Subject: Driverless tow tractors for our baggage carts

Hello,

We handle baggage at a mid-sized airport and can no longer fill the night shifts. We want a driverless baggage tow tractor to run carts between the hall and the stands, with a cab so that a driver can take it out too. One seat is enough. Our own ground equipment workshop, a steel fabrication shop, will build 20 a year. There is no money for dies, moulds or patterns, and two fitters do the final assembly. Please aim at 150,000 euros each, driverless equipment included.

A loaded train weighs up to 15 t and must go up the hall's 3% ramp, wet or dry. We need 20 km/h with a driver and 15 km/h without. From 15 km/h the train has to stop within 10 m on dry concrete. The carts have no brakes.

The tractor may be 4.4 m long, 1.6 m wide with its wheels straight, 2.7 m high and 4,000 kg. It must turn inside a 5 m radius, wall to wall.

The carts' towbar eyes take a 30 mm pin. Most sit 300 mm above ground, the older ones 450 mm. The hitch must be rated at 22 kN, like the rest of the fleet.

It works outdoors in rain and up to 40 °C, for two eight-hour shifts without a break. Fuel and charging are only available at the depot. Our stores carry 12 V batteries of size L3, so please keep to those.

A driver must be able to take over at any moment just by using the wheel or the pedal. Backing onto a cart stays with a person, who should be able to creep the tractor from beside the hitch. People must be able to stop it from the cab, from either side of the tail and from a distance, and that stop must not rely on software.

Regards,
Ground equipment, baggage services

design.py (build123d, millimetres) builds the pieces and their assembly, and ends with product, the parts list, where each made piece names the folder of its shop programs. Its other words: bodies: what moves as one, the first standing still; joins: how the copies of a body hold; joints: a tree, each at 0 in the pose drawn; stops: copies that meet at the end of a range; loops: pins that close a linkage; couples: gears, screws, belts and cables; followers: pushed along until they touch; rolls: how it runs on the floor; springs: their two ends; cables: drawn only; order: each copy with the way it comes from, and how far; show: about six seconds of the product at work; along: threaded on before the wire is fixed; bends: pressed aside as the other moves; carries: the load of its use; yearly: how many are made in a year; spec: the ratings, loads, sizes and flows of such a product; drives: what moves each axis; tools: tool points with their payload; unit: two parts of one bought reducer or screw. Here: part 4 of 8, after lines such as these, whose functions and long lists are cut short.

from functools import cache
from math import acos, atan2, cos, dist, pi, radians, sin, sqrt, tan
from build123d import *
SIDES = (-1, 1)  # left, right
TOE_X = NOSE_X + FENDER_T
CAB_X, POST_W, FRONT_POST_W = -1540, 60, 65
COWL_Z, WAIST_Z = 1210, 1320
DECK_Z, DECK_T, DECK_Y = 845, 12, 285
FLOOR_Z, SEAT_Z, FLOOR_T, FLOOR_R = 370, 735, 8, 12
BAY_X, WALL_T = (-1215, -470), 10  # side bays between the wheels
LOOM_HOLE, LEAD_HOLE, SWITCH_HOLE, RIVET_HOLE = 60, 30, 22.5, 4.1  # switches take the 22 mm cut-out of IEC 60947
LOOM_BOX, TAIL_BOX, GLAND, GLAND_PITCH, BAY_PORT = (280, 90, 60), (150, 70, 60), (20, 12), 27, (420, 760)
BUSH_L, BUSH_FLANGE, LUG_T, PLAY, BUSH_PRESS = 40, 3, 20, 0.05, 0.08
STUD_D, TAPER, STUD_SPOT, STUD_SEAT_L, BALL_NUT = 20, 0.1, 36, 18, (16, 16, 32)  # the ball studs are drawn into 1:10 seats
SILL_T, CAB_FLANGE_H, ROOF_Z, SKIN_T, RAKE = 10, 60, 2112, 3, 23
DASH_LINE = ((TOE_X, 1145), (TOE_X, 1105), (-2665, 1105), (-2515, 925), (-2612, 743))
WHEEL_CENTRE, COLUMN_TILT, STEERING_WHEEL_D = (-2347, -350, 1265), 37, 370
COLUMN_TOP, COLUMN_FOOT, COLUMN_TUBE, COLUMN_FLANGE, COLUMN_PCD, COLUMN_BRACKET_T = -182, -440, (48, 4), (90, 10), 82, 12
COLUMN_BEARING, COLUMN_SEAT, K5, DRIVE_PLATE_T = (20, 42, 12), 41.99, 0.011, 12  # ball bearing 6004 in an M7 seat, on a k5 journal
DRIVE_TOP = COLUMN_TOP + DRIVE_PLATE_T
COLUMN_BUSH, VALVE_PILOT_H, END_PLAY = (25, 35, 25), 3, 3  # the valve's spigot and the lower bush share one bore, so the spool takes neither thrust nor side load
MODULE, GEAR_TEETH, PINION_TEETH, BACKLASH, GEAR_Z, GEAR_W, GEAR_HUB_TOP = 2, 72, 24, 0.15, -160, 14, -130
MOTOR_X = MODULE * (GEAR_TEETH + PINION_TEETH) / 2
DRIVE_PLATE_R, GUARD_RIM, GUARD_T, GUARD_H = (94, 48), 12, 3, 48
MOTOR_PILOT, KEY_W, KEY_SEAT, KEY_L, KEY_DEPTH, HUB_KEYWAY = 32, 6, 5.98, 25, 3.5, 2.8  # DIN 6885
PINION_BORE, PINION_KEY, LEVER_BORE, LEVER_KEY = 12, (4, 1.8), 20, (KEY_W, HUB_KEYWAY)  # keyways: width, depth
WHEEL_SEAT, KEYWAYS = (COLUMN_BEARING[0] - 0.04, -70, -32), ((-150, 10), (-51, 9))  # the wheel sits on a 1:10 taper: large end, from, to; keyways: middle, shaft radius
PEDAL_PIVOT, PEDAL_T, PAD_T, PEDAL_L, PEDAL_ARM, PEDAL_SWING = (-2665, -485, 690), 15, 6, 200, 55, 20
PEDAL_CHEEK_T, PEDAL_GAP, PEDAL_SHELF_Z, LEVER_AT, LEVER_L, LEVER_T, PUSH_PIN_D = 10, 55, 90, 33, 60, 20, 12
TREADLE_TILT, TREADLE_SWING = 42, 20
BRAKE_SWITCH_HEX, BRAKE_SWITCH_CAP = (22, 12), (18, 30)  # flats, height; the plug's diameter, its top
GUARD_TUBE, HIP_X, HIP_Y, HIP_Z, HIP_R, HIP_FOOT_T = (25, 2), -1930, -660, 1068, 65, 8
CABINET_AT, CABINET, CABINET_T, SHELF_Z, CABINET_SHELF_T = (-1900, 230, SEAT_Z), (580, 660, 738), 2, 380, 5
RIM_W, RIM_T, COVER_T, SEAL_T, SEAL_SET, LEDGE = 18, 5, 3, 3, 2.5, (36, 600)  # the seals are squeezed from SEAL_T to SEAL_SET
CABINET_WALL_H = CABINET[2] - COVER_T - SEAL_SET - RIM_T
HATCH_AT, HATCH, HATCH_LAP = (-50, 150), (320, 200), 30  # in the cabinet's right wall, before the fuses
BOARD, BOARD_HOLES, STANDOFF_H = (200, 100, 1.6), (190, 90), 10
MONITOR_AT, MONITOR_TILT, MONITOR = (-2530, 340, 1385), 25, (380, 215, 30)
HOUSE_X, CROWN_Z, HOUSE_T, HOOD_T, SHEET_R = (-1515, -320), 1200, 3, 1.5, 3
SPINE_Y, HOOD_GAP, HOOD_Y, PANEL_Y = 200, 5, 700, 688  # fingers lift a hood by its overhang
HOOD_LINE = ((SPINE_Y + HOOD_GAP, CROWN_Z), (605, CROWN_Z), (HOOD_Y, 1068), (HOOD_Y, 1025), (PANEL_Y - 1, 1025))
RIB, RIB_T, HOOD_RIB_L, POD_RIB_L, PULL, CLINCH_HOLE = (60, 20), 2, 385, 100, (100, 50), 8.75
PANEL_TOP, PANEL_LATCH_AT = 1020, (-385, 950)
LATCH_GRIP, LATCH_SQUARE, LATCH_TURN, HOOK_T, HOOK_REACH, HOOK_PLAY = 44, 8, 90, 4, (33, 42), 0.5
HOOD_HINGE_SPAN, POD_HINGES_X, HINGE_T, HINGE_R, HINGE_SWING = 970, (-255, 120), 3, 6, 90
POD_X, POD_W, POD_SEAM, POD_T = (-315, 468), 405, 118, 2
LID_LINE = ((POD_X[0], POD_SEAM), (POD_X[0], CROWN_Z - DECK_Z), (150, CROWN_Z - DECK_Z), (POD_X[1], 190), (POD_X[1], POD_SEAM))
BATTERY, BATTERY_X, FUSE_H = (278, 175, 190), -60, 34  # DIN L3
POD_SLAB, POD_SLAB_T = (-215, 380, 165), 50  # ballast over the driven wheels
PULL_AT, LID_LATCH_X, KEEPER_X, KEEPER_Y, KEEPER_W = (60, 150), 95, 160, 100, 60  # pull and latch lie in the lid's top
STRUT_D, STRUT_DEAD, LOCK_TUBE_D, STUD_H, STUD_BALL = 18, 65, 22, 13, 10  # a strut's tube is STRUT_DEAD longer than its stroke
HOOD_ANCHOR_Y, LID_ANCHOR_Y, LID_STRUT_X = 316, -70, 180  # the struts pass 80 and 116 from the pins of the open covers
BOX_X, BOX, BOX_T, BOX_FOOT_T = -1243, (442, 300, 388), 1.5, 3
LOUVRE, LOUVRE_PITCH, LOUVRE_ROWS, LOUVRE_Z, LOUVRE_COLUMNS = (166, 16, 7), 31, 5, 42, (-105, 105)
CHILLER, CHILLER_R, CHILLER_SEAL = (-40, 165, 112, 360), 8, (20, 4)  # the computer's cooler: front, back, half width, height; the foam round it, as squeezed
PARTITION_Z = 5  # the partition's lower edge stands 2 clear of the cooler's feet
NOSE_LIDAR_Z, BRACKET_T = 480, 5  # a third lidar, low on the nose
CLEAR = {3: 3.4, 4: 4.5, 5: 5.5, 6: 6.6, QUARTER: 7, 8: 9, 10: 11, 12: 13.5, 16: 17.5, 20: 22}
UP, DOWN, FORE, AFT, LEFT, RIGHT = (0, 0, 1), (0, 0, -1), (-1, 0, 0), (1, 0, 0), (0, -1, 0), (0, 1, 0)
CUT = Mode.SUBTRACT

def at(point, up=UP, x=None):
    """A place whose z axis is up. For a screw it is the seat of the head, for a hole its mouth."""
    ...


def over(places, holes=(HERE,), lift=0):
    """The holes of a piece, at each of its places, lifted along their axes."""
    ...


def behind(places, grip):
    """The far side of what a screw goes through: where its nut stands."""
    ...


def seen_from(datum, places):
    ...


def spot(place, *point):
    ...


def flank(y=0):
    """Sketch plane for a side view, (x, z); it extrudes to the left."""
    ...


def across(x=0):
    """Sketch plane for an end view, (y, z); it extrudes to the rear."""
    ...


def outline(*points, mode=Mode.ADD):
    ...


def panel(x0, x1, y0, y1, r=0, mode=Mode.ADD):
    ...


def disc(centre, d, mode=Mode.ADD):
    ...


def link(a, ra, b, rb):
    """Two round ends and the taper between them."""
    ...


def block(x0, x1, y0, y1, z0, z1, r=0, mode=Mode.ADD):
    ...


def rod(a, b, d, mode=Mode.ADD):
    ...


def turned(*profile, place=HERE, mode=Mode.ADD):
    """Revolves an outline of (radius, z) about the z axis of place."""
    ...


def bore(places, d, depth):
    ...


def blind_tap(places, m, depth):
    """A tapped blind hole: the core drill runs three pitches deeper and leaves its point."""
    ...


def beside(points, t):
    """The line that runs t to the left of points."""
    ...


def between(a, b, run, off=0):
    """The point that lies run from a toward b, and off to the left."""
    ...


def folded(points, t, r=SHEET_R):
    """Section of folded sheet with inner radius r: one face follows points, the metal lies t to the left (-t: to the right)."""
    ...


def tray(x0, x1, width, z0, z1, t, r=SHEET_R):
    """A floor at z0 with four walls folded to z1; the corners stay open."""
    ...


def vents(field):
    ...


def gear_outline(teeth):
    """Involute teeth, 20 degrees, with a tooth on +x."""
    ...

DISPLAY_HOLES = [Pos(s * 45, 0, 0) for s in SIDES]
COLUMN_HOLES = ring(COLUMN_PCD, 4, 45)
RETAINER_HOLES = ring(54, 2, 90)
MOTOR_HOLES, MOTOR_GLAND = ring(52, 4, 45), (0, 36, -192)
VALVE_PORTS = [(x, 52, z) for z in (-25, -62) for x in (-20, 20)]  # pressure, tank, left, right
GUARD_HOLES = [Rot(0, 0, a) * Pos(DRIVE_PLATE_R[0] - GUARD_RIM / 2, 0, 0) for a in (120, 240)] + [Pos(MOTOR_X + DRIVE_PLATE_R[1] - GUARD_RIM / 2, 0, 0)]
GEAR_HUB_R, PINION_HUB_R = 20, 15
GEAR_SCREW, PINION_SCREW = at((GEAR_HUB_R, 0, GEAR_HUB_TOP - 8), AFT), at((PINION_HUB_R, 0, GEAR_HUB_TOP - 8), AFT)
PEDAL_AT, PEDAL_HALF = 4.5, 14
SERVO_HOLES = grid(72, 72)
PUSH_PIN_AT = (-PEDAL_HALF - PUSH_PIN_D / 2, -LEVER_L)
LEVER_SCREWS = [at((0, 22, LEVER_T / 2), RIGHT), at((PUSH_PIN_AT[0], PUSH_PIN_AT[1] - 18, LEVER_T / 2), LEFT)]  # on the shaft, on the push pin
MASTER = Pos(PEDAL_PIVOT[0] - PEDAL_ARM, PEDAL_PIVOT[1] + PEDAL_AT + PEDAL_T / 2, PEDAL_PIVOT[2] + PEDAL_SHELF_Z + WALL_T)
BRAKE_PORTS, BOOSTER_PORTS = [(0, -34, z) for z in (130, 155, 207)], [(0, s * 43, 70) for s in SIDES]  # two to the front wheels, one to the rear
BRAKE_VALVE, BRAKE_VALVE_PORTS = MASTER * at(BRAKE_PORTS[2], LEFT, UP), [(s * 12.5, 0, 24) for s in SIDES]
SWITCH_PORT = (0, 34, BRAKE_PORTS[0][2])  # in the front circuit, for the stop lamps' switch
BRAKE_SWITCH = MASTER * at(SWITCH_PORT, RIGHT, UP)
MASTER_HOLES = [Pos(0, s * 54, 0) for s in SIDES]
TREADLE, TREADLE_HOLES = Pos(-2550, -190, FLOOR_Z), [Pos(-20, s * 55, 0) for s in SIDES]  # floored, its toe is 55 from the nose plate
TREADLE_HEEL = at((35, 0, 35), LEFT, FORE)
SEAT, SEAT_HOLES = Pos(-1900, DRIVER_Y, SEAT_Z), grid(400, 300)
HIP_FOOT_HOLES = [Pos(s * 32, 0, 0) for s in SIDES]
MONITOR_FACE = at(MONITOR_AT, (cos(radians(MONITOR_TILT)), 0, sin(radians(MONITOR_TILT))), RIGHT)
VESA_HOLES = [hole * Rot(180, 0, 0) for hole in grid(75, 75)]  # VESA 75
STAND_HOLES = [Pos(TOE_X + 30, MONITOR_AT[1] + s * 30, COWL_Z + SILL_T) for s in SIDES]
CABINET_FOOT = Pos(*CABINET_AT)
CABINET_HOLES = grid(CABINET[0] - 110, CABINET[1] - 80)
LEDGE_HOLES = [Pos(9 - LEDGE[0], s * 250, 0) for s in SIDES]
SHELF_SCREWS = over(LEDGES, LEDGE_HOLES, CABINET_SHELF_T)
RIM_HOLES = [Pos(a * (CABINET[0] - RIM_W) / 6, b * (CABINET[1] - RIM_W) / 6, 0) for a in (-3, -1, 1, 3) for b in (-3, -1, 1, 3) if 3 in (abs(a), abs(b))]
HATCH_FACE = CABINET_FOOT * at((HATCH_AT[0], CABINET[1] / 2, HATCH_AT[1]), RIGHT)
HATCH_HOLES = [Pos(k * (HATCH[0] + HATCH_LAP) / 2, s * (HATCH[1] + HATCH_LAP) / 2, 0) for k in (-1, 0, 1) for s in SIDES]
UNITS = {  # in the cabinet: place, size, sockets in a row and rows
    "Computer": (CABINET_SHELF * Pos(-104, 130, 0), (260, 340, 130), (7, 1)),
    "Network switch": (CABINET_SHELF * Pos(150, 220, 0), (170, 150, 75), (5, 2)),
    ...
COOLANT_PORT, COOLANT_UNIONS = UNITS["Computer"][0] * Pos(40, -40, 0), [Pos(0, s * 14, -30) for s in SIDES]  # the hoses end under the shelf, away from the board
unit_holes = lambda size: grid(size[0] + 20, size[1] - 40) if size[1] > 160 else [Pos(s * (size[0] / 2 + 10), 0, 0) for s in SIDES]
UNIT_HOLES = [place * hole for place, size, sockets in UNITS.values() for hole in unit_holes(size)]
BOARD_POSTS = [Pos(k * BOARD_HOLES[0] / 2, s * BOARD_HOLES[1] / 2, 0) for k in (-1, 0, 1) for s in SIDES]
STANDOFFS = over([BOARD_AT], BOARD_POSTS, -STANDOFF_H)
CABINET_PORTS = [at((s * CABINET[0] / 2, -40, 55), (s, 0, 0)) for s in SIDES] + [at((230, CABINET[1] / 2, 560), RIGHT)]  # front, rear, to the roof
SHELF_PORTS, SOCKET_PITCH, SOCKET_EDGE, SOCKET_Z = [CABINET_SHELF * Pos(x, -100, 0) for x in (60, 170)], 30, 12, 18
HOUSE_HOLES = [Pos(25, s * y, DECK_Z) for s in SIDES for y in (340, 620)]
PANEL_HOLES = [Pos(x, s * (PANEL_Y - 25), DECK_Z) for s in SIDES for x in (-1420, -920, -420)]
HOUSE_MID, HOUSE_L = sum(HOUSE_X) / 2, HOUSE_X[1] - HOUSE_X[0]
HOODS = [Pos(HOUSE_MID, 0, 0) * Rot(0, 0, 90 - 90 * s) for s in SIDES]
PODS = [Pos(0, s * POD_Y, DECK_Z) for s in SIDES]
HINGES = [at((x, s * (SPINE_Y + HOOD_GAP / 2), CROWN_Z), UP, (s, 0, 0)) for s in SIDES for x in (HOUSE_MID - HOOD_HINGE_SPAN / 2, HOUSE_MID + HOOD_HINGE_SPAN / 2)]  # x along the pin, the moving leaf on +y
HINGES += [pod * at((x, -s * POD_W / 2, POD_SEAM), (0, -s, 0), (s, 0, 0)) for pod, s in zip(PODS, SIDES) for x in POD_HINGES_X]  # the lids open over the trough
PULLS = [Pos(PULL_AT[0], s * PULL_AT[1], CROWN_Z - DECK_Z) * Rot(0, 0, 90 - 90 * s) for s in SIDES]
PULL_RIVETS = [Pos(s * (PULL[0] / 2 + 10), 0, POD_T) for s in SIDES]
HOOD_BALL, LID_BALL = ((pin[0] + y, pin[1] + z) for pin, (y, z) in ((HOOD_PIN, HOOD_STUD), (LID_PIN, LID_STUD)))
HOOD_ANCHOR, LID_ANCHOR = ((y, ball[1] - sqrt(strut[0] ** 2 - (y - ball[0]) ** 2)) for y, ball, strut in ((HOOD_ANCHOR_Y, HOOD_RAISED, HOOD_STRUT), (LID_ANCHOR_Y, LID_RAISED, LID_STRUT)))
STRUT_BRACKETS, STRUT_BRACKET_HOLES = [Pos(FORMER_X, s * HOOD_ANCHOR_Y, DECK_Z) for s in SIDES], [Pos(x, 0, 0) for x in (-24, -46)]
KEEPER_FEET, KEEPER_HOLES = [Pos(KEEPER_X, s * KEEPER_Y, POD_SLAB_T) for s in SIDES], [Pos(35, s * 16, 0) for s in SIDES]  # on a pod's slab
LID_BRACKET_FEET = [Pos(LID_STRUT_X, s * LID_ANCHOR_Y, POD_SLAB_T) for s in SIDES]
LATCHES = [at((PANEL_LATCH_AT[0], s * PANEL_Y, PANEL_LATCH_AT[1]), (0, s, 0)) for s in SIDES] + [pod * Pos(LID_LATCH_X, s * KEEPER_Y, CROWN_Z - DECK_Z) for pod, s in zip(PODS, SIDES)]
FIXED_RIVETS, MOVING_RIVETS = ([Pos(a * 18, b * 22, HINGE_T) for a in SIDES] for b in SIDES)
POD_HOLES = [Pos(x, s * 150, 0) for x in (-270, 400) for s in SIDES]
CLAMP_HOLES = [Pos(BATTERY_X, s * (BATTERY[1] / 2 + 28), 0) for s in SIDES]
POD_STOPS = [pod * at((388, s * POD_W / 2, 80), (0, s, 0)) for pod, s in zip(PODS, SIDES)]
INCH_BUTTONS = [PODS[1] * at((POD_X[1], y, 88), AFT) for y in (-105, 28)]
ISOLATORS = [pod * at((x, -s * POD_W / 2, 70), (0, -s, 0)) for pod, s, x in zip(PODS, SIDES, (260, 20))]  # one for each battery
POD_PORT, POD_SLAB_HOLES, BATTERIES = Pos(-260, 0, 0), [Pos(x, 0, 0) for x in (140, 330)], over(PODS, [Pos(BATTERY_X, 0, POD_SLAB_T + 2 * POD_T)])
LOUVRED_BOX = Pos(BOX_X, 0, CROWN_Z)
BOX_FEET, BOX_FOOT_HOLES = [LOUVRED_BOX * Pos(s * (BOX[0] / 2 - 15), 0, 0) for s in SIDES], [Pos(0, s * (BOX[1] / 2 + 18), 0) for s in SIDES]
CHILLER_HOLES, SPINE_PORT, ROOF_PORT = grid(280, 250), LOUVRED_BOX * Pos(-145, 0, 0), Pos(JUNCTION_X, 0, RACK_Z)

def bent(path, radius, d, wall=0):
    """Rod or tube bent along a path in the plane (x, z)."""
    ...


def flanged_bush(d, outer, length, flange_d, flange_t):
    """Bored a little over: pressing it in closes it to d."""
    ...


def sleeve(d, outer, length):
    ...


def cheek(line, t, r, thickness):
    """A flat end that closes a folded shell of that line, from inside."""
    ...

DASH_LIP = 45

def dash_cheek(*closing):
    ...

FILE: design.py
def make_right_dash_cheek():
    return dash_cheek(between(*DASH_LINE[3:], DASH_LIP), (TOE_X + 12, 1000))


def make_display():
    with BuildPart() as part:
        block(-72, 72, -62, 62, 0, 26, 6)
        block(-60, 60, -45, 50, 24, 26, mode=CUT)
        rod((0, 0, 0), (0, 0, -18), 24)
        bore(behind(DISPLAY_HOLES, 0), 5, 12)
    return part.part


def panel_switch(*head):
    """A switch for a 22 mm cut-out, its panel's face at z = 0."""
    with BuildPart() as part:
        turned((0, -42), (9, -42), (9, -16), (11, -16), (11, 0), (15, 0), *head)
    return part.part


def make_stop_button():
    return panel_switch((15, 10), (10, 10), (10, 18), (20, 18), (20, 26), (13, 31), (0, 32))


def make_push_button():
    return panel_switch((28, 0), (28, 3), (18, 12), (14, 12), (13, 16), (0, 17))


def rotary_switch(reach, height):
    with BuildPart() as part:
        add(panel_switch((15, 12), (0, 12)))
        block(-4, 4, -reach, reach, 11, height, 3)
    return part.part


def make_selector():
    with BuildPart() as part:
        add(panel_switch((40, 0), (40, 8), (25, 22), (5, 26), (5, 75), (0, 75)))
        with Locations((0, 0, 85)):
            Sphere(18)
    return part.part


def make_column_tube():
    return sleeve(COLUMN_TUBE[0] - 2 * COLUMN_TUBE[1], COLUMN_TUBE[0], COLUMN_TOP - COLUMN_FOOT - 2 * COLUMN_FLANGE[1])


def make_column_flange():
    with BuildPart() as part:
        with BuildSketch():
            RectangleRounded(COLUMN_FLANGE[0], COLUMN_FLANGE[0], 14)
            Circle(COLUMN_BUSH[1] / 2, mode=CUT)
        extrude(amount=COLUMN_FLANGE[1])
        bore(over(COLUMN_HOLES, lift=COLUMN_FLANGE[1]), CLEAR[8], COLUMN_FLANGE[1])
    return part.part


SHAFT_END, SHAFT_TIP_D, SHAFT_FLAT, SHAFT_FLAT_L, SHAFT_THREAD = COLUMN_FOOT - 45, 16, 6, 32, (WHEEL_SEAT[2], WHEEL_SEAT[2] + 23)


def column_shaft_blank():
    seat, low, high = WHEEL_SEAT
    tip, journal = SHAFT_TIP_D / 2 - 0.02, COLUMN_BEARING[0] / 2
    with BuildPart() as part:
        turned((0, SHAFT_END), (tip - 1, SHAFT_END), (tip, SHAFT_END + 1), (tip, COLUMN_FOOT), (COLUMN_BUSH[0] / 2 - 1, COLUMN_FOOT), (COLUMN_BUSH[0] / 2, COLUMN_FOOT + 1), (COLUMN_BUSH[0] / 2, COLUMN_TOP), (journal + K5 / 2, COLUMN_TOP), (journal + K5 / 2, DRIVE_TOP),
               (journal - 0.02, DRIVE_TOP + 1), (seat / 2, low), ((seat - TAPER * (high - low)) / 2, high),
               (6, high), (6, SHAFT_THREAD[1] - 1), (5, SHAFT_THREAD[1]), (0, SHAFT_THREAD[1]))
    return part.part


def make_column_shaft():
    with BuildPart() as part:
        add(column_shaft_blank())
        for z, r in KEYWAYS:
            with BuildSketch(Plane((r - KEY_DEPTH, 0, z), x_dir=UP, z_dir=AFT)):
                SlotOverall(KEY_L, KEY_SEAT)
            extrude(amount=5, mode=CUT)
        block(SHAFT_FLAT, 10, -10, 10, SHAFT_END, SHAFT_END + SHAFT_FLAT_L, mode=CUT)
    return part.part


def make_key():
    with BuildPart() as part:
        with BuildSketch():
            SlotOverall(KEY_L, KEY_W)
        extrude(amount=KEY_W)
    return part.part


def make_drive_plate():
    with BuildPart() as part:
        with BuildSketch():
            link((0, 0), DRIVE_PLATE_R[0], (MOTOR_X, 0), DRIVE_PLATE_R[1])
            disc((0, 0), COLUMN_SEAT, CUT), disc((MOTOR_X, 0), MOTOR_PILOT, CUT)
        extrude(amount=-DRIVE_PLATE_T)
        bore(COLUMN_HOLES, 8, DRIVE_PLATE_T)
        bore(over([Pos(MOTOR_X, 0, 0)], MOTOR_HOLES), CLEAR[5], DRIVE_PLATE_T)
        bore(GUARD_HOLES, 4, DRIVE_PLATE_T)
        bore(RETAINER_HOLES, 6, DRIVE_PLATE_T)
    return part.part


def column_gear_blank():
    """A short nose bears on the bearing's inner ring; the keyway runs out through it."""
    tip = MODULE * (GEAR_TEETH / 2 + 1)
    with BuildPart() as part:
        turned((10, DRIVE_TOP + 0.5), (10.5, DRIVE_TOP), (12.5, DRIVE_TOP), (12.5, DRIVE_TOP + 2), (16, DRIVE_TOP + 2), (16, GEAR_Z), (tip, GEAR_Z), (tip, GEAR_Z + GEAR_W), (GEAR_HUB_R, GEAR_Z + GEAR_W), (GEAR_HUB_R, GEAR_HUB_TOP), (10, GEAR_HUB_TOP))
    return part.part


def pinion_blank():
    tip, r = MODULE * (PINION_TEETH / 2 + 1), PINION_BORE / 2
    with BuildPart() as part:
        turned((r, GEAR_Z + 0.5), (r + 0.5, GEAR_Z), (tip, GEAR_Z), (tip, GEAR_Z + GEAR_W), (PINION_HUB_R, GEAR_Z + GEAR_W), (PINION_HUB_R, GEAR_HUB_TOP), (r, GEAR_HUB_TOP))
    return part.part


def cut_teeth(teeth):
    extrude(Plane.XY.offset(GEAR_Z) * (Face(Wire.make_circle(MODULE * (teeth / 2 + 2))) - gear_outline(teeth)), GEAR_W, dir=UP, mode=CUT)


def make_column_gear():
    with BuildPart() as part:
        add(column_gear_blank())
        cut_teeth(GEAR_TEETH)
        block(0, COLUMN_BEARING[0] / 2 + HUB_KEYWAY, -KEY_W / 2, KEY_W / 2, DRIVE_TOP, GEAR_HUB_TOP, mode=CUT)  # keyway, DIN 6885
        bore([GEAR_SCREW], 5, GEAR_HUB_R)
    return part.part


def make_motor_pinion():
    with BuildPart() as part:
        add(pinion_blank())
        cut_teeth(PINION_TEETH)
        block(0, PINION_BORE / 2 + PINION_KEY[1], -PINION_KEY[0] / 2, PINION_KEY[0] / 2, GEAR_Z, GEAR_HUB_TOP, mode=CUT)  # keyway, DIN 6885
        bore([PINION_SCREW], 5, PINION_HUB_R)
    return part.part


def make_gear_guard():
    (big, small), wall = DRIVE_PLATE_R, GUARD_RIM
    with BuildPart() as part:
        with BuildSketch():
            link((0, 0), big, (MOTOR_X, 0), small)
        extrude(amount=GUARD_T)
        with BuildSketch():
            link((0, 0), big - wall, (MOTOR_X, 0), small - wall)
        extrude(amount=GUARD_H)
        fillet(part.edges().group_by(Axis.Z)[-1], 3)
        with BuildSketch():
            link((0, 0), big - wall - GUARD_T, (MOTOR_X, 0), small - wall - GUARD_T + 0.5)
        extrude(amount=GUARD_H - GUARD_T, mode=CUT)
        bore([Pos(0, 0, GUARD_H)], 24, GUARD_T)
        bore(over(GUARD_HOLES, lift=GUARD_T), CLEAR[4], GUARD_T)
    return part.part


def make_steering_motor():
    with BuildPart() as part:
        turned((0, -205), (24, -205), (24, -182), (32, -180), (32, -92), (30, -92), (30, -46), (32, -46), (32, -16), (31, -16), (31, 0), (15.98, 0), (15.98, 4), (0, 4))  # encoder, motor, gears, clutch, torque sensor
        rod((0, 0, MOTOR_GLAND[2]), MOTOR_GLAND, 14)
        bore([Pos(0, 0, 4)], 12.06, 44)
        bore(MOTOR_HOLES, 5, 12)
    return part.part


def keyed_shaft(d, start, end, key, key_l):
    """A gear motor's output, with its DIN 6885 key on +x."""
    width, height = key
    with BuildPart() as part:
        rod((0, 0, start), (0, 0, end), d - 0.02)
        block(0, d / 2 + height - 0.3, 0.01 - width / 2, width / 2 - 0.01, end - key_l, end)
    return part.part


def make_steering_valve():
    with BuildPart() as part:
        block(-41, 41, -41, 41, -85, 0, 5)
        rod((0, 0, -80), (0, 0, -128), 76)
        for x, y, z in VALVE_PORTS:
            rod((x, 0, z), (x, y, z), 20)
        top, r = COLUMN_BRACKET_T + VALVE_PILOT_H, (COLUMN_BUSH[1] - PLAY) / 2
        turned((0, 0), (r, 0), (r, top - 0.5), (r - 0.5, top), (0, top))  # spigot
        bore([Pos(0, 0, top)], COLUMN_BUSH[0] + 2, top + 6)
        bore([Pos(0, 0, -5.95)], 30.06, 54.05)
        bore(COLUMN_HOLES, 8, 18)
    return part.part


def make_valve_spool():
    with BuildPart() as part:
        rod((0, 0, -59.95), (0, 0, -6), 30)
        with BuildSketch(Plane.XY.offset(-6)):
            Circle(SHAFT_TIP_D / 2)
            panel(SHAFT_FLAT + 0.02, 10, -10, 10, mode=CUT)
        extrude(amount=SHAFT_END - COLUMN_FOOT + COLUMN_BRACKET_T + 6 - END_PLAY, mode=CUT)
    return part.part

def make_steering_wheel():
    r, (seat, low, high) = STEERING_WHEEL_D / 2 - 13, WHEEL_SEAT
    with BuildPart() as part:
        with BuildSketch(Plane.YZ), Locations((r, 0)):
            RectangleRounded(26, 26, 11)
        revolve(axis=Axis.Z)
        turned((0, low), (28, low), (44, -44), (44, -14), (38, -8), (0, -8))
        for turn in (0, 110, -110):
            with BuildSketch(Plane.XZ.rotated((0, 0, turn))):
                outline((30, -41), (r + 2, -7), (r - 2, 5), (30, -26))
            extrude(amount=12, both=True)
        turned((0, 2), (7, 2), (7, 28), (20, 40), (20, 52), (12, 58), (0, 58), place=Rot(0, 0, 70) * Pos(r, 0, 0))  # spinner knob
        bore([Pos(0, 0, -8)], 44, -9 - high)
        turned((0, low), (seat / 2, low), ((seat - TAPER * (high + 1 - low)) / 2, high + 1), (0, high + 1), mode=CUT)  # the nut draws the hub onto the taper
        block(0, KEYWAYS[1][1] + HUB_KEYWAY, -KEY_W / 2, KEY_W / 2, low, high + 1, mode=CUT)
    return part.part


def make_brake_pedal():
    with BuildPart() as part:
        with BuildSketch():
            Circle(24)
            panel(-PEDAL_HALF, PEDAL_HALF, -PEDAL_L - 25, 0)
            link((0, 0), PEDAL_HALF, (PEDAL_ARM, 0), PEDAL_HALF)
            Circle(10, mode=CUT)
        extrude(amount=PEDAL_T)
    return part.part


def make_pedal_pad():
    with BuildPart() as part:
        with BuildSketch():
            RectangleRounded(100, 64, 10)
        extrude(amount=PAD_T)
    return part.part


def make_pedal_bush():
    return flanged_bush(16, 20, PEDAL_T, 30, PEDAL_AT - 2 * PLAY)


def make_pedal_pin():  # shoulder screw
    r = 8 - PLAY / 2
    with BuildPart() as part:
        turned((0, -18), (5, -18), (6, -17), (6, 0), (r, 0), (r, 20), (12, 20), (12, 30), (11, 31), (0, 31))
        with BuildSketch(Plane.XY.offset(31)):
            RegularPolygon(4, 6, major_radius=False)
        extrude(amount=-6, mode=CUT)
    return part.part


def servo_lever_blank():
    with BuildPart() as part:
        with BuildSketch():
            link((0, 0), 22, PUSH_PIN_AT, 18)
            disc((0, 0), LEVER_BORE, CUT), disc(PUSH_PIN_AT, PUSH_PIN_D, CUT)
        extrude(amount=LEVER_T)
        bore(LEVER_SCREWS, 6, 18)
    return part.part


def make_servo_lever():
    with BuildPart() as part:
        add(servo_lever_blank())
        block(0, LEVER_BORE / 2 + LEVER_KEY[1], -LEVER_KEY[0] / 2, LEVER_KEY[0] / 2, 0, LEVER_T, mode=CUT)  # keyway, DIN 6885
    return part.part


def make_brake_servo():
    with BuildPart() as part:
        with BuildSketch():
            RectangleRounded(90, 90, 8)
        extrude(amount=8)
        turned((0, -5), (20, -5), (20, 0), (36, 0), (36, 85), (32, 88), (32, 185), (24, 188), (24, 205), (0, 205))
        bore([at((0, 0, -5), DOWN)], 20.06, 50)
        bore(over(SERVO_HOLES, lift=8), CLEAR[8], 8)
    return part.part


def make_master_cylinder():
    with BuildPart() as part:
        with BuildSketch():
            SlotOverall(132, 40, rotation=90)
        extrude(amount=12)
        turned((0, 0), (38, 0), (38, 95), (22, 110), (22, 250), (0, 250))  # hydraulic booster, tandem cylinder
        block(15, 62, -32, 32, 150, 245, 10)  # reservoir
        for x, y, z in [*BRAKE_PORTS, *BOOSTER_PORTS, SWITCH_PORT]:
            rod((x, 0, z), (x, y, z), 16)
        bore([at((0, 0, 0), DOWN)], 16.06, 60)
        bore(seen_from(MASTER, [BRAKE_VALVE, BRAKE_SWITCH]), 10, 12)
        bore(over(MASTER_HOLES, lift=12), CLEAR[8], 12)
    return part.part


def make_proportioning_valve():
    with BuildPart() as part:
        turned((0, -10), (4.4, -10), (5, -9.4), (5, 0), (0, 0))
        block(-21, 21, -11, 11, 0, 18)
        for x, y, z in BRAKE_VALVE_PORTS:
            rod((x, y, 18), (x, y, z), 14)
    return part.part


def make_brake_switch():
    (flats, height), (d, top) = BRAKE_SWITCH_HEX, BRAKE_SWITCH_CAP
    with BuildPart() as part:
        with BuildSketch():
            RegularPolygon(flats / 2, 6, major_radius=False)
        extrude(amount=height)
        turned((0, -10), (4.4, -10), (5, -9.4), (5, 0), (0, 0))
        rod((0, 0, height), (0, 0, top), d)  # plug
    return part.part


def make_push_rod():
    with BuildPart() as part:
        turned((0, 0), (8, 0), (8, PEDAL_SHELF_Z + WALL_T - PEDAL_HALF + 36), (0, PEDAL_SHELF_Z + WALL_T - PEDAL_HALF + 36))
    return part.part


def make_treadle():
    """The base, whose cheeks hold the heel pin, the return springs and the two sensors."""
    with BuildPart() as part:
        block(-70, 50, -68, 68, 0, 5)
        for s in SIDES:
            block(10, 50, s * 20.1, s * 36, 0, 47)
        rod(*[spot(TREADLE_HEEL, 0, 0, s * 21) for s in SIDES], 10)
        with BuildSketch(flank()):  # the floored treadle lands on this stop
            top = [tuple(spot(Pos(TREADLE_HEEL.position) * Rot(0, TREADLE_TILT - TREADLE_SWING, 0), x, 0, 0))[::2] for x in (-100, -80)]
            outline(*top, (top[1][0], 5), (top[0][0], 5))
        extrude(amount=12, both=True)
        bore(over(TREADLE_HOLES, lift=5), CLEAR[8], 5)
    return part.part


def make_treadle_plate():
    """From its heel pin, along -x."""
    with BuildPart() as part:
        block(-220, -40, -38, 38, 0, 12)
        block(-40, 0, -20, 20, 0, 12)
        rod((0, -20, 0), (0, 20, 0), 24)
        rod((0, -20, 0), (0, 20, 0), 10.1, CUT)
    return part.part


CUSHION = ((-235, 0.86, 172), (-215, 1, 190), (-160, 1, 182), (-90, 1, 162), (0, 1, 156))  # y, length, top
BACKREST = ((165, 175, 262, 205), (265, 122, 272, 232), (365, 132, 286, 232), (480, 172, 300, 218), (550, 206, 305, 190), (578, 240, 298, 150))  # z, front, back, half width


def make_seat():
    with BuildPart() as part:
        for y, scale_x, top in CUSHION + tuple((-y, s, top) for y, s, top in CUSHION[-2::-1]):
            with BuildSketch(flank(y)):
                panel(-20 - 250 * scale_x, -20 + 250 * scale_x, 68, top, 34)
        loft(ruled=True)
        for z, front, back, half in BACKREST:
            with BuildSketch(Plane.XY.offset(z)):
                panel(front, back, -half, half, 26)
        loft(ruled=True)
        with BuildSketch(Plane.XY.offset(215)):
            disc((-90, 0), 580)
        extrude(amount=420, dir=(0.15, 0, 1), mode=CUT)  # hollow between the bolsters
        for s in SIDES:
            block(-230, 230, s * 130, s * 170, 40, 70)  # slide rails
            block(-225, -150, s * 130, s * 170, 0, 40), block(110, 225, s * 130, s * 170, 0, 40)
        rod((-262, -150, 48), (-262, 150, 48), 12), rod((-268, -150, 48), (-220, -150, 48), 11), rod((-268, 150, 48), (-220, 150, 48), 11)
        block(120, 175, -268, -225, 75, 140, 6), block(120, 150, 225, 250, 90, 205, 4)  # reel and buckle of the lap belt
        bore(behind(SEAT_HOLES, 0), 8, 20)
    return part.part


HIP_PATH = [(0, HIP_FOOT_T), (0, HIP_Z - SEAT_Z), (CAB_X - FLOOR_T - HIP_FOOT_T - HIP_X, HIP_Z - SEAT_Z)]


def make_hip_guard():
    return bent(HIP_PATH, HIP_R, *GUARD_TUBE)


def make_hip_guard_foot():
    with BuildPart() as part:
        with BuildSketch():
            SlotOverall(94, 44)
            Circle(4.5, mode=CUT)  # vent
        extrude(amount=HIP_FOOT_T)
        bore(over(HIP_FOOT_HOLES, lift=HIP_FOOT_T), CLEAR[8], HIP_FOOT_T)
    return part.part


def make_monitor():
    w, h, t = MONITOR
    with BuildPart() as part:
        block(-w / 2, w / 2, -h / 2, h / 2, 0, t, 5)
        block(12 - w / 2, w / 2 - 12, 12 - h / 2, h / 2 - 12, t - 1, t, mode=CUT)
        bore(VESA_HOLES, 4, 10)
    return part.part


def make_monitor_stand():
    low, high = spot(MONITOR_FACE, 0, -90, 0), spot(MONITOR_FACE, 0, 52, 0)
    with BuildPart() as part:
        with BuildSketch(flank(MONITOR_AT[1] + 50)):
            add(folded([(TOE_X + 14, COWL_Z + SILL_T), (TOE_X + 90, COWL_Z + SILL_T), (low.X, low.Z), (high.X, high.Z)], BRACKET_T, 6))
        extrude(amount=100)
        bore(over(STAND_HOLES, lift=BRACKET_T), CLEAR[8], BRACKET_T)
        bore(over([MONITOR_FACE], VESA_HOLES, BRACKET_T), CLEAR[4], BRACKET_T)
    return part.part


# ---------------------------------------------------------------- cabinet of the self-driving kit
in_cabinet = lambda holes: seen_from(CABINET_FOOT, holes)
SHELF_UNIT_HOLES, FLOOR_UNIT_HOLES = ([hole for hole in UNIT_HOLES if (hole.position.Z > SEAT_Z + 10) == high] for high in (True, False))


def cabinet_end(side, port):
    """An end wall and half of the floor. All seams of the cabinet are welded; it has no vents, and sheds its 120 W through its walls."""
    (length, width, _), t = CABINET, CABINET_T
    mine = lambda holes: [hole for hole in holes if hole.position.X * side > 0]
    with BuildPart() as part:
        with BuildSketch(flank(width / 2 - t)):
            add(folded([(0, 0), (side * length / 2, 0), (side * length / 2, CABINET_WALL_H)], side * t))
        extrude(amount=width - 2 * t)
        bore(mine(over(CABINET_HOLES, lift=t)), CLEAR[8], t)
        bore(mine(in_cabinet(FLOOR_UNIT_HOLES)), CLEAR[5], t)
        bore([port], LOOM_HOLE, t)
    return part.part


def make_cabinet_front():
    return cabinet_end(-1, CABINET_PORTS[0])


def make_cabinet_back():
    return cabinet_end(1, CABINET_PORTS[1])


def cabinet_wall(side):
    with BuildPart() as part:
        with BuildSketch(flank(side * (CABINET[1] - CABINET_T) / 2)):
            panel(-CABINET[0] / 2, CABINET[0] / 2, 0, CABINET_WALL_H)
        extrude(amount=CABINET_T / 2, both=True)
    return part.part


def make_left_cabinet_wall():
    return cabinet_wall(-1)


def make_right_cabinet_wall():
    with BuildPart() as part:
        add(cabinet_wall(1))
        with BuildSketch(flank(CABINET[1] / 2)), Locations(HATCH_AT):
            RectangleRounded(*HATCH, 10)
        extrude(amount=CABINET_T, mode=CUT)
        bore(in_cabinet(over([HATCH_FACE], HATCH_HOLES)), CLINCH_HOLE, CABINET_T)
        bore(CABINET_PORTS[2:], LOOM_HOLE, CABINET_T)
    return part.part


def cover_plate(size, t, holes, d, border=0):
    """A lid or, with a border, the frame or seal under it."""
    with BuildPart() as part:
        with BuildSketch():
            RectangleRounded(*size, 2)
            if border:
                RectangleRounded(size[0] - 2 * border, size[1] - 2 * border, 6, mode=CUT)
        extrude(amount=t)
        bore(over(holes, lift=t), d, t)
    return part.part


def make_cabinet_rim():
    return cover_plate(CABINET[:2], RIM_T, RIM_HOLES, 5, RIM_W)


def make_cabinet_seal():
    return cover_plate(CABINET[:2], SEAL_T, RIM_HOLES, CLEAR[5], RIM_W)


def make_cabinet_lid():
    return cover_plate(CABINET[:2], COVER_T, RIM_HOLES, CLEAR[5])


def make_hatch_seal():
    return cover_plate([side + 2 * HATCH_LAP for side in HATCH], SEAL_T, HATCH_HOLES, CLEAR[6], HATCH_LAP)


def make_fuse_hatch():
    return cover_plate([side + 2 * HATCH_LAP for side in HATCH], COVER_T, HATCH_HOLES, CLEAR[6])


def make_shelf_ledge():
    with BuildPart() as part:
        with BuildSketch():
            panel(-LEDGE[0], 0, -LEDGE[1] / 2, LEDGE[1] / 2)
        extrude(amount=-RIM_T)
        bore(LEDGE_HOLES, 5, RIM_T)
    return part.part


def make_cabinet_shelf():
    t = CABINET_SHELF_T
    with BuildPart() as part:
        with BuildSketch(Plane.XY.offset(SHELF_Z)):
            RectangleRounded(*[side - 2 * RIM_W - 4 for side in CABINET[:2]], 8)
        extrude(amount=-t)
        bore(in_cabinet(SHELF_SCREWS), CLEAR[5], t)
        bore(in_cabinet(SHELF_UNIT_HOLES), 5, t)
        bore(in_cabinet(STANDOFFS), 3, t)
        bore(in_cabinet([*SHELF_PORTS, COOLANT_PORT]), LOOM_HOLE, t)
    return part.part


def sockets(name):
    """The mouths of a unit's sockets, on its -y side; a second row is staggered."""
    _, size, (count, rows) = UNITS[name]
    pitch = min(SOCKET_PITCH, (size[0] - 2 * SOCKET_EDGE) / (count - 1))
    return [((k - (count - 1) / 2 + (row - (rows - 1) / 2) / 2) * pitch, -size[1] / 2 - 8, SOCKET_Z + row * SOCKET_PITCH) for row in range(rows) for k in range(count)]


def cased_unit(name, fins=0, unions=()):
    """A bought unit with mounting ears, sockets and, if it runs warm, fins or coolant unions."""
    length, width, height = size = UNITS[name][1]
    with BuildPart() as part:
        block(-length / 2, length / 2, -width / 2, width / 2, 0, height, 3)
        block(-length / 2 - 18, length / 2 + 18, 4 - width / 2, width / 2 - 4, 0, 3)
        if fins:
            with Locations((0, 0, height)), GridLocations((length - 20) / fins, 1, fins, 1):
                Box((length - 20) / fins - 4, width, height / 2, mode=CUT)
        for x, y, z in sockets(name):
            block(x - 10, x + 10, y, y + 16, z - 8, z + 8)
        for x, y, z in [union.position for union in seen_from(UNITS[name][0], unions)]:
            rod((x, y, 1), (x, y, z), 16)
        bore(over(unit_holes(size), lift=3), CLEAR[5], 3)
    return part.part


def glands(size):
    """The mouths of a box's cable glands: two rows, all in its lower wall, so that its lid comes off freely."""
    count = size[0] // GLAND_PITCH
    return [[((k - (count - 1) / 2) * GLAND_PITCH, -size[1] / 2 - GLAND[1], (size[2] + s * GLAND_PITCH) / 2) for k in range(count)] for s in SIDES]


def loom_box(size, holes):
    length, width, height = size
    with BuildPart() as part:
        block(-length / 2, length / 2, -width / 2, width / 2, 0, height, 4)
        block(-length / 2 - 18, length / 2 + 18, -15, 15, 0, 3)
        for x, y, z in sum(glands(size), []):
            rod((x, 0, z), (x, y, z), GLAND[0])
        bore(over(holes, lift=3), CLEAR[6], 3)
    return part.part


def make_interface_board():
    with BuildPart() as part:
        with BuildSketch():
            RectangleRounded(*BOARD[:2], 3)
        extrude(amount=BOARD[2])
        bore(over(BOARD_POSTS, lift=BOARD[2]), 3.2, BOARD[2])
    return part.part


def make_standoff():
    with BuildPart() as part:
        with BuildSketch():
            RegularPolygon(2.75, 6, major_radius=False)
        extrude(amount=STANDOFF_H)
        rod((0, 0, 0), (0, 0, -6), 3)
        bore([Pos(0, 0, STANDOFF_H)], 3, 7)
    return part.part


# ---------------------------------------------------------------- engine house, hoods and louvred box
def make_house_wall():
    shoulder, eave = beside(HOOD_LINE, -HOOD_T)[1:3]
    edge, foot = PANEL_Y - HOUSE_T - 1, PANEL_Y - 50
    with BuildPart() as part:
        with BuildSketch(across()) as face:
            half = [(edge, DECK_Z + 15), between(shoulder, eave, dist(shoulder, eave) * (edge - shoulder[0]) / (eave[0] - shoulder[0])), shoulder]
            outline(*half, *[(-y, z) for y, z in half[::-1]])
            fillet(face.vertices().group_by(Axis.Y)[-1], 3 * SHEET_R)
        extrude(amount=HOUSE_T)
        with BuildSketch(flank(foot)):
            add(folded([(0, DECK_Z + 15), (0, DECK_Z), (42, DECK_Z)], HOUSE_T))
        extrude(amount=2 * foot)
        bore(over(HOUSE_HOLES, lift=HOUSE_T), CLEAR[8], HOUSE_T)
    return part.part


def make_spine():
    with BuildPart() as part:
        with BuildSketch(across(HOUSE_MID)):
            add(folded([(-SPINE_Y, CROWN_Z - 45), (-SPINE_Y, CROWN_Z), (SPINE_Y, CROWN_Z), (SPINE_Y, CROWN_Z - 45)], -HOUSE_T))
        extrude(amount=HOUSE_L / 2 - HOUSE_T, both=True)
        bore(over(HINGES[:4], FIXED_RIVETS, -HINGE_T), RIVET_HOLE, HOUSE_T)
        bore(over(BOX_FEET, BOX_FOOT_HOLES) + over([LOUVRED_BOX], CHILLER_HOLES), CLINCH_HOLE, HOUSE_T)
        bore([SPINE_PORT], LOOM_HOLE, HOUSE_T)
    return part.part


def side_panel(side):
    with BuildPart() as part:
        with BuildSketch(across(HOUSE_MID)):
            add(folded([(side * (PANEL_Y - 42), DECK_Z), (side * PANEL_Y, DECK_Z), (side * PANEL_Y, PANEL_TOP)], side * HOUSE_T))
        extrude(amount=HOUSE_L / 2, both=True)
        with BuildSketch(flank(side * PANEL_Y), mode=Mode.PRIVATE) as web:
            panel(*HOUSE_X, DECK_Z, PANEL_TOP)
            vents("panel")
        for slot in web.sketch.face().inner_wires():
            extrude(Face(slot), 2 * HOUSE_T, both=True, mode=CUT)
        bore(over([hole for hole in PANEL_HOLES if hole.position.Y * side > 0], lift=HOUSE_T), CLEAR[8], HOUSE_T)
        bore([LATCHES[side > 0]], SWITCH_HOLE, HOUSE_T)
    return part.part


def make_left_panel():
    return side_panel(-1)


def make_right_panel():
    return side_panel(1)


def make_latch_body():
    with BuildPart() as part:
        turned((6.03, 0.1 - LATCH_GRIP), (9, 0.1 - LATCH_GRIP), (9, -16), (11, -16), (11, 0), (16, 0), (16, 3), (14, 5), (9.1, 5), (9.1, 0), (6.03, 0))
    return part.part


def make_latch_spindle():
    end, half = 0.2 - LATCH_GRIP - HOOK_T, LATCH_SQUARE / 2 - PLAY
    with BuildPart() as part:
        turned((0, -LATCH_GRIP), (6, -LATCH_GRIP), (6, PLAY), (9, PLAY), (9, 5), (0, 5))
        block(-half, half, -half, half, end, -LATCH_GRIP)
        block(-9, 9, -1.2, 1.2, 2, 5, mode=CUT)  # slot for the key
        bore([at((0, 0, end), DOWN)], 6, 12)
    return part.part


def make_latch_hook():
    """Its tip lies in line with the spindle, so that a pull on the cover doesn't turn it."""
    under, over_all = HOOK_REACH
    with BuildPart() as part:
        with BuildSketch():
            Circle(12)
            outline((8, -8), (24, 14), (24, over_all), (-8, over_all), (-8, under), (14, under), (14, 18), (0, 8))
            Rectangle(LATCH_SQUARE + 0.1, LATCH_SQUARE + 0.1, mode=CUT)
        extrude(amount=HOOK_T / 2, both=True)
    return part.part


def make_ball_stud():
    with BuildPart() as part:
        turned((0, -8), (4, -8), (4, 0), (6.5, 0), (6.5, 3), (3, 4), (3, STUD_H), (0, STUD_H))
        with Locations((0, 0, STUD_H)):
            Sphere(STUD_BALL / 2)
    return part.part


def strut_socket(mouth):
    """The ball goes in along x."""
    rod((-6, 0, 0), (8, 0, 0), 17)
    with Locations(Rot(0, 90, 0)):
        Sphere(STUD_BALL / 2 + 0.03, mode=CUT)
    rod((-6, 0, 0), (0, 0, 0), mouth, CUT)


def strut_tube(strut):
    end = strut[1] + STRUT_DEAD
    with BuildPart() as part:
        turned((0, 6), (5, 6), (5, 20), (STRUT_D / 2, 24), (STRUT_D / 2, end), (4.03, end), (4.03, end - 10), (7.53, end - 10), (7.53, 30), (0, 30))
        strut_socket(STUD_BALL + 0.06)  # it snaps over its ball; the spring clip inside is left undrawn
    return part.part


def strut_rod(strut, locking=False):
    """A lock tube stands round the rod: right out, it springs under the end of the strut's tube, and is pressed back in line to shut the cover."""
    bare, r = strut[0] - strut[1] - STRUT_DEAD, LOCK_TUBE_D / 2
    with BuildPart() as part:
        turned((0, 6), (4, 6), (4, bare + 10), (7.5, bare + 10), (7.5, bare + 20), (0, bare + 20))
        if locking:  # drawn in line
            turned((0, 12), (r, 12), (r, bare - 1), (r - 1, bare - 1), (r - 1, 15), (0, 15))
        strut_socket(STUD_BALL - 2.5)  # closed round its ball
    return part.part


def strut_bracket(ball):
    with BuildPart() as part:
        with BuildSketch(flank()):
            add(folded([(-58, 0), (0, 0), (0, ball + 15)], BRACKET_T, 6))
        extrude(amount=20, both=True)
        bore(over(STRUT_BRACKET_HOLES, lift=BRACKET_T), CLEAR[8], BRACKET_T)
        bore([at((0, 0, ball), AFT)], 8, BRACKET_T)
    return part.part


def make_strut_bracket():
    return strut_bracket(HOOD_ANCHOR[1] - DECK_Z)


def make_lid_bracket():
    return strut_bracket(LID_ANCHOR[1] - POD_T - POD_SLAB_T)


def make_hood_former():
    """A web under the hood: it carries the strut's ball, and the latch hooks over its finger."""
    (start, top), shoulder, eave = beside(HOOD_LINE, -HOOD_T)[:3]
    hook_y, finger = PANEL_Y - LATCH_GRIP - HOOK_T / 2, PANEL_LATCH_AT[1] + HOOK_REACH[0] - HOOK_PLAY
    edge, back, depth = hook_y + 15, hook_y - 28, 45
    with BuildPart() as part:
        with BuildSketch(across()):
            outline((start + 10, top), (shoulder[0] - 12, top), between(shoulder, eave, 12), between(shoulder, eave, dist(shoulder, eave) * (edge - shoulder[0]) / (eave[0] - shoulder[0])),
                    (edge, finger - 11), (back, finger - 11), (back, top - 2 * depth), (back - depth, top - depth), (start + 10, top - depth))
            link(HOOD_BALL, 16, (HOOD_BALL[0], top - depth + 5), 36)
            panel(hook_y - 8, edge + 10, finger, finger + 18, mode=CUT)
            disc(HOOD_BALL, 8, CUT)
        extrude(amount=BRACKET_T / 2, both=True)
    return part.part


def make_hood():
    with BuildPart() as part:
        with BuildSketch(across()):
            add(folded(HOOD_LINE, -HOOD_T))
        extrude(amount=HOUSE_L / 2, both=True)
        bore(seen_from(HOODS[1], over(HINGES[2:4], MOVING_RIVETS, -HINGE_T)), RIVET_HOLE, HOOD_T)
    return part.part


def rib(length):
    """A channel behind a hinge's leaf; the same rivets hold both."""
    width, depth = RIB
    with BuildPart() as part:
        with BuildSketch(flank(5)):
            add(folded([(-width / 2, -depth), (-width / 2, 0), (width / 2, 0), (width / 2, -depth)], -RIB_T))
        extrude(amount=-length)
        bore(over(MOVING_RIVETS, lift=-HINGE_T), RIVET_HOLE, RIB_T)
    return part.part


def make_hood_rib():
    return rib(HOOD_RIB_L)


def make_pod_rib():
    return rib(POD_RIB_L)


def make_hinge_base():
    with BuildPart() as part:
        block(-30, 30, -32, -HINGE_R - 0.5, 0, HINGE_T)
        for s in SIDES:
            rod((s * 14, 0, HINGE_R + 0.5), (s * 30, 0, HINGE_R + 0.5), 2 * HINGE_R)
            block(s * 14, s * 30, -HINGE_R - 1, -2, 0, HINGE_R)
        rod((-15, 0, HINGE_R + 0.5), (15, 0, HINGE_R + 0.5), 6)
        bore(FIXED_RIVETS, RIVET_HOLE, HINGE_T)
    return part.part


def make_hinge_leaf():
    with BuildPart() as part:
        block(-30, 30, HINGE_R + 0.5, 32, 0, HINGE_T)
        rod((-13.9, 0, HINGE_R + 0.5), (13.9, 0, HINGE_R + 0.5), 2 * HINGE_R)
        block(-13.9, 13.9, 2, HINGE_R + 1, 0, HINGE_R)
        rod((-15, 0, HINGE_R + 0.5), (15, 0, HINGE_R + 0.5), 6.04, CUT)
        bore(MOVING_RIVETS, RIVET_HOLE, HINGE_T)
    return part.part


BOX_LINE = [(20 - BOX[0] / 2, -BOX[1] / 2), (BOX[0] / 2, -BOX[1] / 2), (BOX[0] / 2, BOX[1] / 2), (BOX[0] / 2 - 20, BOX[1] / 2)]  # one of two like halves
LOUVRES = [at((x, y, LOUVRE_Z + k * LOUVRE_PITCH), out, Vector(UP).cross(Vector(out))) for k in range(LOUVRE_ROWS)
           for x, y, out in [(x, -BOX[1] / 2, LEFT) for x in LOUVRE_COLUMNS] + [(BOX[0] / 2, 0, AFT)]]


def box_wrap_blank():
    with BuildPart() as part:
        with BuildSketch():
            add(folded(BOX_LINE, BOX_T))
        extrude(amount=BOX[2])
    return part.part


def make_box_wrap():
    length, width, height = LOUVRE
    hood = Solid.make_wedge(length, height, width, height, 0, length - height, 0, Plane((length / 2, -width / 2, 0), x_dir=FORE, z_dir=RIGHT))
    with BuildPart() as part:
        add(box_wrap_blank())
        with Locations(*LOUVRES):
            add(hood)
        with Locations(*over(LOUVRES, lift=-BOX_T)):
            add(hood, mode=CUT)
    return part.part


def make_box_top():
    with BuildPart() as part:
        with BuildSketch():
            RectangleRounded(*BOX[:2], SHEET_R + BOX_T)
        extrude(amount=BOX_T)
    return part.part


def round_chiller(gap, mode=Mode.ADD):
    panel(-CHILLER[2] - gap, CHILLER[2] + gap, -50, CHILLER[3] + gap, CHILLER_R + gap, mode)


def make_box_partition():
    """It stands between the two columns of louvres: the fan draws through the front fifteen and blows out through the rear ones."""
    half = BOX[1] / 2 - BOX_T
    with BuildPart() as part:
        with BuildSketch(across()):
            panel(-half, half, PARTITION_Z, BOX_FOOT_T + BOX[2])
            round_chiller(CHILLER_SEAL[1], CUT)
        extrude(amount=BOX_T / 2, both=True)
    return part.part


def make_cooler_seal():
    with BuildPart() as part:
        with BuildSketch(across()):
            round_chiller(CHILLER_SEAL[1])
            round_chiller(0, CUT)
            panel(-BOX[1], BOX[1], -100, BOX_FOOT_T + 0.5, mode=CUT)
        extrude(amount=CHILLER_SEAL[0] / 2, both=True)
    return part.part


def make_box_foot():
    with BuildPart() as part:
        with BuildSketch():
            RectangleRounded(30, BOX[1] + 60, 6)
        extrude(amount=BOX_FOOT_T)
        bore(over(BOX_FOOT_HOLES, lift=BOX_FOOT_T), CLEAR[6], BOX_FOOT_T)
    return part.part


def make_computer_cooler():
    with BuildPart() as part:
        block(*CHILLER[:2], -CHILLER[2], CHILLER[2], 0, CHILLER[3], CHILLER_R)
        rod((-95, 0, 240), (CHILLER[0], 0, 240), 210)  # fan
        for s in SIDES:
            block(-155, 155, s * 100, s * 138, 0, 3)
        bore(over(CHILLER_HOLES, lift=3), CLEAR[6], 3)
    return part.part


# ---------------------------------------------------------------- pods
def pod_tray(side, switches):
    pod, hinges = PODS[side > 0], HINGES[5 + side:7 + side]
    with BuildPart() as part:
        tray(*POD_X, POD_W, 0, POD_SEAM, POD_T)
        bore(over(POD_HOLES + CLAMP_HOLES, lift=POD_T), CLEAR[8], POD_T)
        bore(over(POD_SLAB_HOLES, lift=POD_T), CLEAR[12], POD_T)
        bore(over([POD_PORT], lift=POD_T), LOOM_HOLE, POD_T)
        bore(seen_from(pod, switches), SWITCH_HOLE, POD_T)
        bore(seen_from(pod, over(hinges, FIXED_RIVETS, -HINGE_T)), RIVET_HOLE, POD_T)
    return part.part


def make_left_pod():
    return pod_tray(-1, [POD_STOPS[0], ISOLATORS[0]])


def make_right_pod():
    return pod_tray(1, [POD_STOPS[1], *INCH_BUTTONS, ISOLATORS[1]])


def lid_wrap(side):
    with BuildPart() as part:
        with BuildSketch(flank()):
            add(folded(LID_LINE, -POD_T))
        extrude(amount=POD_W / 2, both=True)
        with BuildSketch(Plane(PULLS[side > 0])):
            RectangleRounded(*PULL, 8)
        extrude(amount=-POD_T, mode=CUT)
        bore(over([PULLS[side > 0]], PULL_RIVETS, -POD_T), RIVET_HOLE, POD_T)
        bore(seen_from(PODS[side > 0], [LATCHES[2 + (side > 0)]]), SWITCH_HOLE, POD_T)
    return part.part


def make_left_lid_wrap():
    return lid_wrap(-1)


def make_right_lid_wrap():
    return lid_wrap(1)


def make_inner_lid_cheek():
    with BuildPart() as part:
        add(make_outer_lid_cheek())
        bore(seen_from(PODS[1] * Pos(0, (POD_T - POD_W) / 2, 0), over(HINGES[6:], MOVING_RIVETS, -HINGE_T)), RIVET_HOLE, POD_T)
    return part.part


def make_lid_pull():
    length, width = PULL
    with BuildPart() as part:
        for more_x, more_y, start, height, mode in ((36, 12, 0, POD_T, Mode.ADD), (-0.5, -0.5, 0, -28, Mode.ADD), (-5, -5, 0, -26, CUT)):
            with BuildSketch(Plane.XY.offset(start)):
                RectangleRounded(length + more_x, width + more_y, 8 + more_y / 2)
            extrude(amount=height, mode=mode)
        with BuildSketch():
            panel(2.5 - length / 2, length / 2 - 2.5, 17.5 - width / 2, width / 2 - 2.5, 5.5)  # the rest of the top is a lip for the fingers
        extrude(amount=POD_T, mode=CUT)
        bore(PULL_RIVETS, RIVET_HOLE, POD_T)
    return part.part


def make_lid_lug():
    """A gusset in the corner between the lid's top and its outer cheek."""
    (y, z), cheek_y, (knee, tail) = LID_BALL, POD_W / 2 - POD_T, beside(LID_LINE, -POD_T)[2:4]
    top = knee[1] + (LID_STRUT_X - knee[0]) * (tail[1] - knee[1]) / (tail[0] - knee[0])
    with BuildPart() as part:
        with BuildSketch(across()):
            outline((cheek_y, z - 70), (cheek_y, top - 6), (cheek_y - 6, top), (y - 32, top), (y - 32, top - 12), (y - 16, z - 12), (cheek_y - 12, z - 70))
            disc(LID_BALL, 8, CUT)
        extrude(amount=BRACKET_T / 2, both=True)
    return part.part

def make_lid_keeper():
    """The lid's latch turns under its top flange."""
    foot = POD_T + POD_SLAB_T
    under = CROWN_Z - DECK_Z - LATCH_GRIP + HOOK_PLAY - foot
    with BuildPart() as part:
        with BuildSketch(flank()):
            add(folded([(50, 0), (-BRACKET_T, 0), (-BRACKET_T, under), (LID_LATCH_X + HOOK_REACH[0] - 3 - KEEPER_X, under)], -BRACKET_T, 6))
        extrude(amount=KEEPER_W / 2, both=True)
        bore(over(KEEPER_HOLES, lift=BRACKET_T), CLEAR[8], BRACKET_T)
    return part.part


def make_outer_lid_cheek():
    return cheek(LID_LINE, POD_T, SHEET_R, POD_T)


POST_D, POSTS = 18, [(s * (BATTERY[0] / 2 - 30), BATTERY[1] / 2 - 30, BATTERY[2] + 18) for s in SIDES]  # minus, plus
FUSES = over(BATTERIES, [Pos(*POSTS[1][:2], BATTERY[2] + 1)])


def make_pod_slab():
    front, rear, half = POD_SLAB
    with BuildPart() as part:
        with BuildSketch():
            panel(front, rear, -half, half, 20)
        extrude(amount=POD_SLAB_T)
        bore(over(POD_SLAB_HOLES, lift=POD_SLAB_T), CLEAR[12], POD_SLAB_T)
        bore(over(CLAMP_HOLES, lift=POD_SLAB_T), CLEAR[8], POD_SLAB_T)
        blind_tap(over(KEEPER_FEET, KEEPER_HOLES) + over(LID_BRACKET_FEET, STRUT_BRACKET_HOLES), 8, 16)  # for either pod
    return part.part


def make_battery_fuse():
    with BuildPart() as part:
        block(-17, 17, -17, 17, 0, FUSE_H, 3)
        bore([at((0, 0, 0), DOWN)], POST_D, POSTS[1][2] - BATTERY[2] - 1)
    return part.part


def make_battery():
    length, width, height = BATTERY
    with BuildPart() as part:
        block(-length / 2, length / 2, -width / 2, width / 2, 0, height, 6)
        for x, y, z in POSTS:
            rod((x, y, height - 1), (x, y, z), POST_D)
    return part.part
